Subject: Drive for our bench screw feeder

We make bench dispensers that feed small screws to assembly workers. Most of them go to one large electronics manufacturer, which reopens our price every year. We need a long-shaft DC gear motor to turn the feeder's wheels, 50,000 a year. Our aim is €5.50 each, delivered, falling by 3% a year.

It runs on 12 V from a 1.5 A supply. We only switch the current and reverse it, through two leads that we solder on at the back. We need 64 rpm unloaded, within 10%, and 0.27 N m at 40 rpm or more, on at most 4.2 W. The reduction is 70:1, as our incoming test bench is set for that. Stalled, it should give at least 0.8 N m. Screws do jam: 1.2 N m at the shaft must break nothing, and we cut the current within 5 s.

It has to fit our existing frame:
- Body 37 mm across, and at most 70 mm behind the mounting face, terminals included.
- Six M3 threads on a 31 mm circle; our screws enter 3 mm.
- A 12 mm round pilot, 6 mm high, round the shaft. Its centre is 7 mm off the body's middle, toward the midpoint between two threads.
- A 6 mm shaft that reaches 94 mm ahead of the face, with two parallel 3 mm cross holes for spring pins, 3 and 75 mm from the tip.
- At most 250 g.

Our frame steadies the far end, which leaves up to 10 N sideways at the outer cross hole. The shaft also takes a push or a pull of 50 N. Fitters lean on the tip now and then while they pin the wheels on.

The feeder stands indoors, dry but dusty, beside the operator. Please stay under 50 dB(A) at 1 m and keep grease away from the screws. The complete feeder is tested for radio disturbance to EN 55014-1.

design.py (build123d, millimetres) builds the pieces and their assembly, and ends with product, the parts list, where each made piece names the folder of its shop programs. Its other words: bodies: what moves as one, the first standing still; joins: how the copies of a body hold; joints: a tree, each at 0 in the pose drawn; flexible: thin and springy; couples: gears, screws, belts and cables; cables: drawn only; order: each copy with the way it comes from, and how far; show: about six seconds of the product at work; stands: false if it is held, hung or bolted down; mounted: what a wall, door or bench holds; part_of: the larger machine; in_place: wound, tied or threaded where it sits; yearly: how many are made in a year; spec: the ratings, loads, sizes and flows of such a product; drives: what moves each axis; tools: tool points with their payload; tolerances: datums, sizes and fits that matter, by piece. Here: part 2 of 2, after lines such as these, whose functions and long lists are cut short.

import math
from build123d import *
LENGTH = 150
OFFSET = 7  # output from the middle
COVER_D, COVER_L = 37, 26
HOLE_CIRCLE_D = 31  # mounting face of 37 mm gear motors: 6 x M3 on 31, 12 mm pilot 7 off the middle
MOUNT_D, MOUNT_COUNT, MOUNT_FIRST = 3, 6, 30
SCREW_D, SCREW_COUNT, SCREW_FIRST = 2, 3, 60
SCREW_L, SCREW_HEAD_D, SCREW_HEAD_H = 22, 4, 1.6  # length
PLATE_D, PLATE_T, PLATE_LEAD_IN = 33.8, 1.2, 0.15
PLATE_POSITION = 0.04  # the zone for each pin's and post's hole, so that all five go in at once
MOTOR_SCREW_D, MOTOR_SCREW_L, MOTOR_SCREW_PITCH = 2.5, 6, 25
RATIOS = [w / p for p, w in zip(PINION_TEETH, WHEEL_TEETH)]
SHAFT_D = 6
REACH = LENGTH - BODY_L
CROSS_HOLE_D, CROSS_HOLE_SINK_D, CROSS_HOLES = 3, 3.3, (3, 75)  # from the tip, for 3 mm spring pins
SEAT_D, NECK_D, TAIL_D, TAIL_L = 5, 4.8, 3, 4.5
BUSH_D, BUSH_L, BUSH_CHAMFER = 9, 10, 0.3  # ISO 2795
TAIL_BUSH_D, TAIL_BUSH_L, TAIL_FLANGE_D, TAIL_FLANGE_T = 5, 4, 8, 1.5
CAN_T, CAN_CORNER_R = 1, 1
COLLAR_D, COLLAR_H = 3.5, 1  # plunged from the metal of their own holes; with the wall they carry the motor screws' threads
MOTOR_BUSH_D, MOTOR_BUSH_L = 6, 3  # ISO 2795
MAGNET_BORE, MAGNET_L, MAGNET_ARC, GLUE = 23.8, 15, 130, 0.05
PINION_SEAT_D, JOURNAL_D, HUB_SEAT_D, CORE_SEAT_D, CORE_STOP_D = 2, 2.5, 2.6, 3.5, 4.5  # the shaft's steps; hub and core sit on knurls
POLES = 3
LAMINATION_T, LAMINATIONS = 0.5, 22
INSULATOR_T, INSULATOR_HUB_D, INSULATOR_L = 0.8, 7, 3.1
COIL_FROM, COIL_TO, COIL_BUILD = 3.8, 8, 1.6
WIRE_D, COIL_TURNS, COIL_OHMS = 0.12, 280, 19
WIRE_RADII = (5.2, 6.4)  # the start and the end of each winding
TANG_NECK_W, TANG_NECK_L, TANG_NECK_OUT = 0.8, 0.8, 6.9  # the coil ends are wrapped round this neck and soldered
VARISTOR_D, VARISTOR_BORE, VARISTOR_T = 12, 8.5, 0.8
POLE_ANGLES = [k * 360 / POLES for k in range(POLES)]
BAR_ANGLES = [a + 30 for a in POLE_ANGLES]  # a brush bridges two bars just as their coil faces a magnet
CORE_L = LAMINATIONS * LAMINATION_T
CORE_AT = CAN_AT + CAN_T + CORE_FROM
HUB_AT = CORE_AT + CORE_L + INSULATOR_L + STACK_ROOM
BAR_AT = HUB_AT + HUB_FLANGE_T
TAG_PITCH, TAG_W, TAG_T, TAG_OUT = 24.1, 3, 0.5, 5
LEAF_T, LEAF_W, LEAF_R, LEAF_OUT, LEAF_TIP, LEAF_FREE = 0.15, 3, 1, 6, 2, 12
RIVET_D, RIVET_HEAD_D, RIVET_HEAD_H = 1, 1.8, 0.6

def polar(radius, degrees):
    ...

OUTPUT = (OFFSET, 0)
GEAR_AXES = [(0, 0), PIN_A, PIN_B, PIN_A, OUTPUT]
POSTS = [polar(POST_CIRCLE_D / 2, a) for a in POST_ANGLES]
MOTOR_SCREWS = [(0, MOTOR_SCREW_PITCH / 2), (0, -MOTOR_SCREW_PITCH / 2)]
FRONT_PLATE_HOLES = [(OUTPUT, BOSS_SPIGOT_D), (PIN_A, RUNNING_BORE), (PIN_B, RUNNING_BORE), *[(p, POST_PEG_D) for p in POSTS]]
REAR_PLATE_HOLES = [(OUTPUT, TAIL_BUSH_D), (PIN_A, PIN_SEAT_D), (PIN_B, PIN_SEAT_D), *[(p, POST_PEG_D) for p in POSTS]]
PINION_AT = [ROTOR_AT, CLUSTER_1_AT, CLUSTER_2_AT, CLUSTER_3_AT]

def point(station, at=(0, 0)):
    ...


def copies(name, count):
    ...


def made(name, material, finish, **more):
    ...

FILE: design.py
def one_by_one(names, way, travel):
    return [{"put": [name], "from": way, "travel": travel} for name in names]


def plate_tolerances(holes, seat):
    """A cage plate is gauged from the face at z = seat that meets the posts, the output's bore."""
    (output, _), *small = holes
    datums = [[-OFFSET, 0, seat], [*output, PLATE_T / 2], [*POSTS[1], PLATE_T / 2]]
    return {"datums": datums, "features": [{"at": [*at, PLATE_T / 2], "d": d, "size": "H7", "position": PLATE_POSITION} for at, d in small]}


def coil_end(pole, sweep, radius):
    """A wire that leaves the back of the coil at the angle pole, runs round the hub, and is wrapped and soldered at the neck of the tang sweep degrees on."""
    coil_back = CORE_AT + CORE_L + INSULATOR_T + COIL_BUILD
    way = [["rotor", point(coil_back, polar(radius, pole)), ALONG]]
    for angle in range(round(pole) + 15, round(pole + sweep), 30):
        way.append(["rotor", point((coil_back + HUB_AT) / 2, polar(radius, angle)), [0, *(round(v, 3) for v in polar(1, angle))]])
    way.append(["rotor", point(BAR_AT, polar(TANG_NECK_OUT, pole + sweep)), ALONG])
    return {"d": WIRE_D, "finish": "copper", "through": way}


FRONT, BACK, ALONG = [-1, 0, 0], [1, 0, 0], [1, 0, 0]
LAMINATION_COPIES, BARS, COILS = copies("Lamination", LAMINATIONS), copies("Commutator bar", POLES), copies("Coil", POLES)
GEAR_STEEL, PLATE_STEEL, OILED_BRONZE = "case-hardening steel 16MnCr5", "galvanised steel DX51D", "sintered bronze SINT-A50, oil-soaked"

product = {
    "name": "Long-shaft DC gear motor, 37 mm, 12 V, 70:1",
    "yearly": 50000,
    "pieces": {
        **made("Cover", "zinc", "matt blasted zinc"),
        **made("Base", "aluminium A380", "aluminium"),
        **made("Front plate", PLATE_STEEL, "zinc steel"),
        **made("Rear plate", PLATE_STEEL, "zinc steel"),
        **made("Post", "brass C360", "brass"),
        **made("Boss", "mild steel S235", "chrome", set=True),
        **made("Output shaft", "stainless steel 420", "polished stainless steel"),
        **made("Output wheel", GEAR_STEEL, "blackened steel"),
        **made("Motor pinion", "brass C360", "brass"),
        **made("First pinion", GEAR_STEEL, "blackened steel", set=True),
        **made("First wheel", "brass C360", "brass"),
        **made("Second pinion", GEAR_STEEL, "blackened steel", set=True),
        **made("Second wheel", GEAR_STEEL, "blackened steel"),
        **made("Third pinion", GEAR_STEEL, "blackened steel", set=True),
        **made("Third wheel", GEAR_STEEL, "blackened steel"),
        **made("Gear spacer", "brass C360", "brass"),
        **made("Gear washer", "phosphor bronze", "bronze"),
        **made("Can", "steel DC01", "zinc steel", set=True, threads=[{"male": False, "d": MOTOR_SCREW_D, "pitch": 0.45, "from": [*at, 0], "to": [*at, CAN_T + COLLAR_H]} for at in MOTOR_SCREWS]),
        **made("End cap", "steel DC01", "zinc steel"),
        **made("Magnet spring", "spring steel", "steel", flexible=True),
        **made("Brush carrier", "PA6-GF30 V0", "black plastic", set=True),
        **made("Tag", "brass C260", "brass"),
        **made("Brush leaf", "phosphor bronze", "bronze", flexible=True),
        **made("Rotor shaft", "stainless steel 420", "steel"),
        **made("Lamination", "electrical steel M400-50A", "steel"),
        **made("Core insulator", "PA6", "white plastic"),
        **made("Commutator hub", "PBT-GF30 V0", "black plastic"),
        **made("Commutator bar", "copper", "copper"),
        **made("Thrust washer", "PET", "white plastic"),
        "Cover screw": {"bought": f"ISO7045 M{SCREW_D}x{SCREW_L}"},
        "Motor screw": {"bought": f"ISO10642 M{MOTOR_SCREW_D}x{MOTOR_SCREW_L}"},
        "Leaf rivet": {"bought": f"RIVET {RIVET_D}x{TAG_T + LEAF_T:g}", "finish": "brass"},
        "Gear pin": {"bought": "hardened dowel pin 2 m6 x 18, steel, ISO 8734", "material": "hardened steel, 60 HRC", "finish": "ground steel", "grams": 0.44},
        "Snap ring": {"bought": "round wire snap ring DIN 7993 A6, on a shaft 6, wire 0.8", "material": "spring steel", "finish": "steel", "grams": 0.07, "flexible": True},
        "Output shim": {"bought": "shim ring 6 x 12 x 0.5, steel, DIN 988", "material": "steel strip, cold rolled", "finish": "steel", "grams": 0.33},
        "Tail shim": {"bought": "shim ring 3 x 6 x 0.5, steel, DIN 988", "material": "steel strip, cold rolled", "finish": "steel", "grams": 0.08},
        "Output bush": {"bought": f"sintered bronze bush {SHAFT_D} x {BUSH_D} x {BUSH_L}", "material": OILED_BRONZE, "finish": "bronze", "grams": 2.3},
        "Tail bush": {"bought": f"flanged sintered bush {TAIL_D} x {TAIL_BUSH_D} x {TAIL_BUSH_L}, flange {TAIL_FLANGE_D} x {TAIL_FLANGE_T}", "material": OILED_BRONZE, "finish": "bronze", "grams": 0.62},
        "Motor bush": {"bought": f"sintered bronze bush {JOURNAL_D} x {MOTOR_BUSH_D} x {MOTOR_BUSH_L}", "material": OILED_BRONZE, "finish": "bronze", "grams": 0.45},
        "Magnet": {"bought": f"ferrite arc magnet Y30, 31.9 x {MAGNET_BORE} x {MAGNET_L}, {MAGNET_ARC} degrees, motor stator field", "material": "ferrite", "finish": "dark grey", "grams": 9.4},
        "Coil": {"bought": f"enamelled copper winding wire {WIRE_D}, {COIL_TURNS} turns, {COIL_OHMS} ohm, 12 V", "material": "copper", "finish": "copper", "grams": 1.3},
        "Brush": {"bought": "motor carbon brush 2.2 x 2.6 x 3 with tang, copper graphite, 12 V 1.5 A", "material": "carbon graphite", "finish": "black", "grams": 0.07},
        "Varistor": {"bought": f"ring varistor {VARISTOR_D} x {VARISTOR_BORE} x {VARISTOR_T}, three electrodes, 18 V", "material": "ceramic", "finish": "dark grey", "grams": 0.22},
    },
    # Shims, thrust washers, gear washers and spacers are free to turn on their shafts and pins; each counts with one body
    "bodies": {
        "housing": ["Cover-1"],
        "output": ["Output shaft-1", "Output wheel-1", "Snap ring-1", "Output shim-1", "Tail shim-1"],
        "third cluster": ["Third pinion-1", "Third wheel-1"],
        "second cluster": ["Second pinion-1", "Second wheel-1"],
        "first cluster": ["First pinion-1", "First wheel-1"],
        "rotor": ["Rotor shaft-1", "Motor pinion-1", *LAMINATION_COPIES, *copies("Core insulator", 2), *COILS, "Commutator hub-1", *BARS, "Varistor-1", *copies("Thrust washer", 2)],
    },
    "joins": [
        ["Boss-1", "Front plate-1", "stake"],
        ["Output bush-1", "Boss-1", "press"],
        *[[name, "Rear plate-1", "press"] for name in ["Tail bush-1", *copies("Post", 3), *copies("Gear pin", 2)]],
        ["Output wheel-1", "Output shaft-1", "press"],
        ["Snap ring-1", "Output shaft-1", "snap"],
        *[[f"{nth} pinion-1", f"{nth} wheel-1", how] for how in ("press", "stake") for nth in ("First", "Second", "Third")],
        ["Motor bush-1", "Can-1", "press"],
        ["Motor bush-2", "End cap-1", "press"],
        ["Can-1", "End cap-1", "stake"],
        *[[name, "Can-1", "glue"] for name in copies("Motor screw", 2)],  # thread lock
        *[[name, "Base-1", "glue"] for name in copies("Cover screw", SCREW_COUNT)],  # thread lock
        *[[name, "Can-1", "glue"] for name in copies("Magnet", 2)],
        ["Brush carrier-1", "End cap-1", "stake"],
        *[["Brush carrier-1", name, "overmould"] for name in copies("Tag", 2)],
        *[[f"Brush-{k}", f"Brush leaf-{k}", "press"] for k in (1, 2)],
        *[[name, "Rotor shaft-1", "press"] for name in ["Motor pinion-1", *LAMINATION_COPIES, "Commutator hub-1"]],
        *[[sheet, following, "press"] for sheet, following in zip(LAMINATION_COPIES, LAMINATION_COPIES[1:])],  # peg in pit
        *[[name, insulator, "tie"] for name in COILS for insulator in copies("Core insulator", 2)],
        *[["Varistor-1", name, "solder"] for name in BARS],
        *[["Commutator hub-1", name, "overmould"] for name in BARS],
    ],
    "joints": [
        {"name": name, "type": "hinge", "on": "housing", "moves": name, "at": point(station, at), "axis": ALONG}
        for name, station, at in zip(("rotor", "first cluster", "second cluster", "third cluster", "output"), (CORE_AT, *PINION_AT[1:], 0), GEAR_AXES)
    ],
    "couples": [
        {"follows": "third cluster", "drive": "output", "ratio": -RATIOS[3], "between": ["Third pinion-1", "Output wheel-1"]},
        {"follows": "second cluster", "drive": "third cluster", "ratio": -RATIOS[2], "between": ["Second pinion-1", "Third wheel-1"]},
        {"follows": "first cluster", "drive": "second cluster", "ratio": -RATIOS[1], "between": ["First pinion-1", "Second wheel-1"]},
        {"follows": "rotor", "drive": "first cluster", "ratio": -RATIOS[0], "between": ["Motor pinion-1", "First wheel-1"]},
    ],
    # The winding has 24 mN m/A and 13.3 ohm between the tags, brushes included, and idles on 0.05 A.
    # On 12 V the rotor runs 4500 rpm unloaded, gives 5.9 mN m at 3200 rpm, and stalls at 21 mN m; the output has these through 70:1 at 65%
    # Both magnets and all three coils make the torque; one of each is named
    "drives": [{"joint": "output", "by": ["Magnet-1", "Coil-1"], "rated": 0.27, "peak": 0.94, "speed": 385, "brake": False}],
    "tools": [{"on": "Output shaft-1", "at": point(CROSS_HOLES[0] - REACH, OUTPUT), "payload_kg": 1}],
    # One rail: 12 V from the host's 1.5 A supply, 0.29 A rated (0.35 at most) and 0.9 A stalled (1.2 while a brush bridges two bars); the host's leads are soldered to the tags, and it switches the current.
    # Rated, it sheds 2 W through can and cover. Stalled it takes 11 W and has no cut-out of its own, so the host must end a jam within 5 s.
    # Tag-1, leaf, brush, bar, three coils in delta with the varistor across them, bar, brush, leaf, Tag-2. No brake, encoder or sensor.
    "cables": [coil_end(pole, sweep, radius) for pole in POLE_ANGLES for sweep, radius in zip(BAR_ANGLES, WIRE_RADII)],
    # Each bush is pressed in on a sizing pin, which keeps its bore. The clusters and their pins get 1 g of lithium grease.
    "order": [
        {"group": "core", "steps": [{"put": LAMINATION_COPIES[:1]}, *one_by_one(LAMINATION_COPIES[1:], BACK, 2)]},  # each blank is pushed onto the one before in the die's throat
        {"group": "commutator", "steps": [
            {"put": BARS},
            {"put": ["Commutator hub-1"], "from": FRONT, "travel": 12}]},
        {"group": "rotor", "steps": [
            {"put": ["Rotor shaft-1"]},
            *one_by_one(["@core"], BACK, 30),
            *one_by_one(["Core insulator-1"], FRONT, 22),
            *one_by_one(["Core insulator-2", "@commutator"], BACK, 25),
            *[{"put": [name], "in_place": "wound"} for name in COILS],  # the tangs stand bare for the winder and the iron
            *one_by_one(["Varistor-1", "Thrust washer-2"], BACK, 15),  # before the washers, the rotor is varnished and balanced
            *one_by_one(["Thrust washer-1"], FRONT, 15)]},
        {"group": "brush gear", "steps": [
            {"put": copies("Tag", 2)},
            {"put": ["Brush carrier-1"], "from": FRONT, "travel": 8},
            {"put": copies("Brush leaf", 2), "from": FRONT, "travel": 10},
            {"put": ["Leaf rivet-1"], "from": [0, 0, 1], "travel": 3},
            {"put": ["Leaf rivet-2"], "from": [0, 0, -1], "travel": 3},
            {"put": ["Brush-1"], "path": [[0, -2, 0], [-10, 0, 0]]},
            {"put": ["Brush-2"], "path": [[0, 2, 0], [-10, 0, 0]]}]},
        {"group": "cap", "steps": [{"put": ["End cap-1"]}, *one_by_one(["Motor bush-2", "@brush gear"], FRONT, 15)]},
        *[{"group": f"{nth} cluster", "steps": [{"put": [f"{nth} pinion-1"]}, *one_by_one([f"{nth} wheel-1"], BACK, 5)]} for nth in ("First", "Second", "Third")],
        {"group": "cage", "steps": [
            {"put": ["Rear plate-1"]},
            {"put": ["Tail bush-1", *copies("Post", 3), *copies("Gear pin", 2)], "from": FRONT, "travel": 10}]},
        {"group": "shaft", "steps": [{"put": ["Output shaft-1"]}, *one_by_one(["Output wheel-1", "Tail shim-1"], BACK, 20), *one_by_one(["Output shim-1"], FRONT, 105)]},  # grease holds the shims
        {"group": "front", "steps": [
            {"put": ["Front plate-1"]},
            *one_by_one(["Boss-1"], FRONT, 10),
            *one_by_one(["Output bush-1"], BACK, 15),
            *one_by_one(["@shaft"], BACK, 105),
            *one_by_one(["Snap ring-1"], FRONT, 92)]},
        {"put": ["Can-1"]},
        *one_by_one(["Motor bush-1"], BACK, 38),
        {"put": copies("Magnet", 2), "from": BACK, "travel": 32},
        *one_by_one(["Magnet spring-1"], BACK, 32),
        *one_by_one(["@rotor"], BACK, 42),
        *one_by_one(["@cap"], BACK, 15),  # two 1.2 mm pins, drawn to the outer ends of the cap's slots, hold each brush 1 mm off the bars
        *one_by_one(["Motor pinion-1", "Base-1"], FRONT, 12),  # an anvil through the cap's nose backs the shaft as the pinion goes on
        {"put": copies("Motor screw", 2), "from": FRONT, "travel": 12},
        *one_by_one(["@cage"], FRONT, 10),
        {"put": ["Gear washer-3", "Gear spacer-2"], "from": FRONT, "travel": 18},
        *one_by_one(["@First cluster", "@Second cluster", "Gear washer-2", "@Third cluster"], FRONT, 18),
        {"put": ["Gear washer-1", "Gear spacer-1"], "from": FRONT, "travel": 8},
        *one_by_one(["@front"], FRONT, 20),
        *one_by_one(["Cover-1"], FRONT, 125),
        {"put": copies("Cover screw", SCREW_COUNT), "from": FRONT, "travel": 28},
    ],
    "show": [{"move": {"output": 720}, "seconds": 3, "steady": True}, {"move": {"output": 0}, "seconds": 3, "steady": True}],
    "tolerances": {"Front plate": plate_tolerances(FRONT_PLATE_HOLES, PLATE_T), "Rear plate": plate_tolerances(REAR_PLATE_HOLES, 0)},
    "stands": False,
    "mounted": ["Cover-1"],
    "part_of": "screw feeder (a bench dispenser of small screws)",
    "spec": {
        "size": [LENGTH + TAG_OUT, COVER_D, COVER_D],
        "grams": 205,
        "volts": 12,
        "watts": 4.2,
        "mates": [["Cover-1", f"PCD {HOLE_CIRCLE_D}"], ["Cover-1", f"M{MOUNT_D}"]],
        "loads": [
            {"joint": "output", "newton_metres": 1.2},  # a jam, with the rotor where it pulls hardest
            {"on": "Output shaft-1", "newtons": 10, "way": [0, 0, -1], "at": point(CROSS_HOLES[0] - REACH, OUTPUT)},
            *[{"on": "Output shaft-1", "newtons": 50, "way": way, "at": point(CROSS_HOLES[0] - REACH, OUTPUT)} for way in (BACK, FRONT)],  # a push and a pull
        ],
    },
}
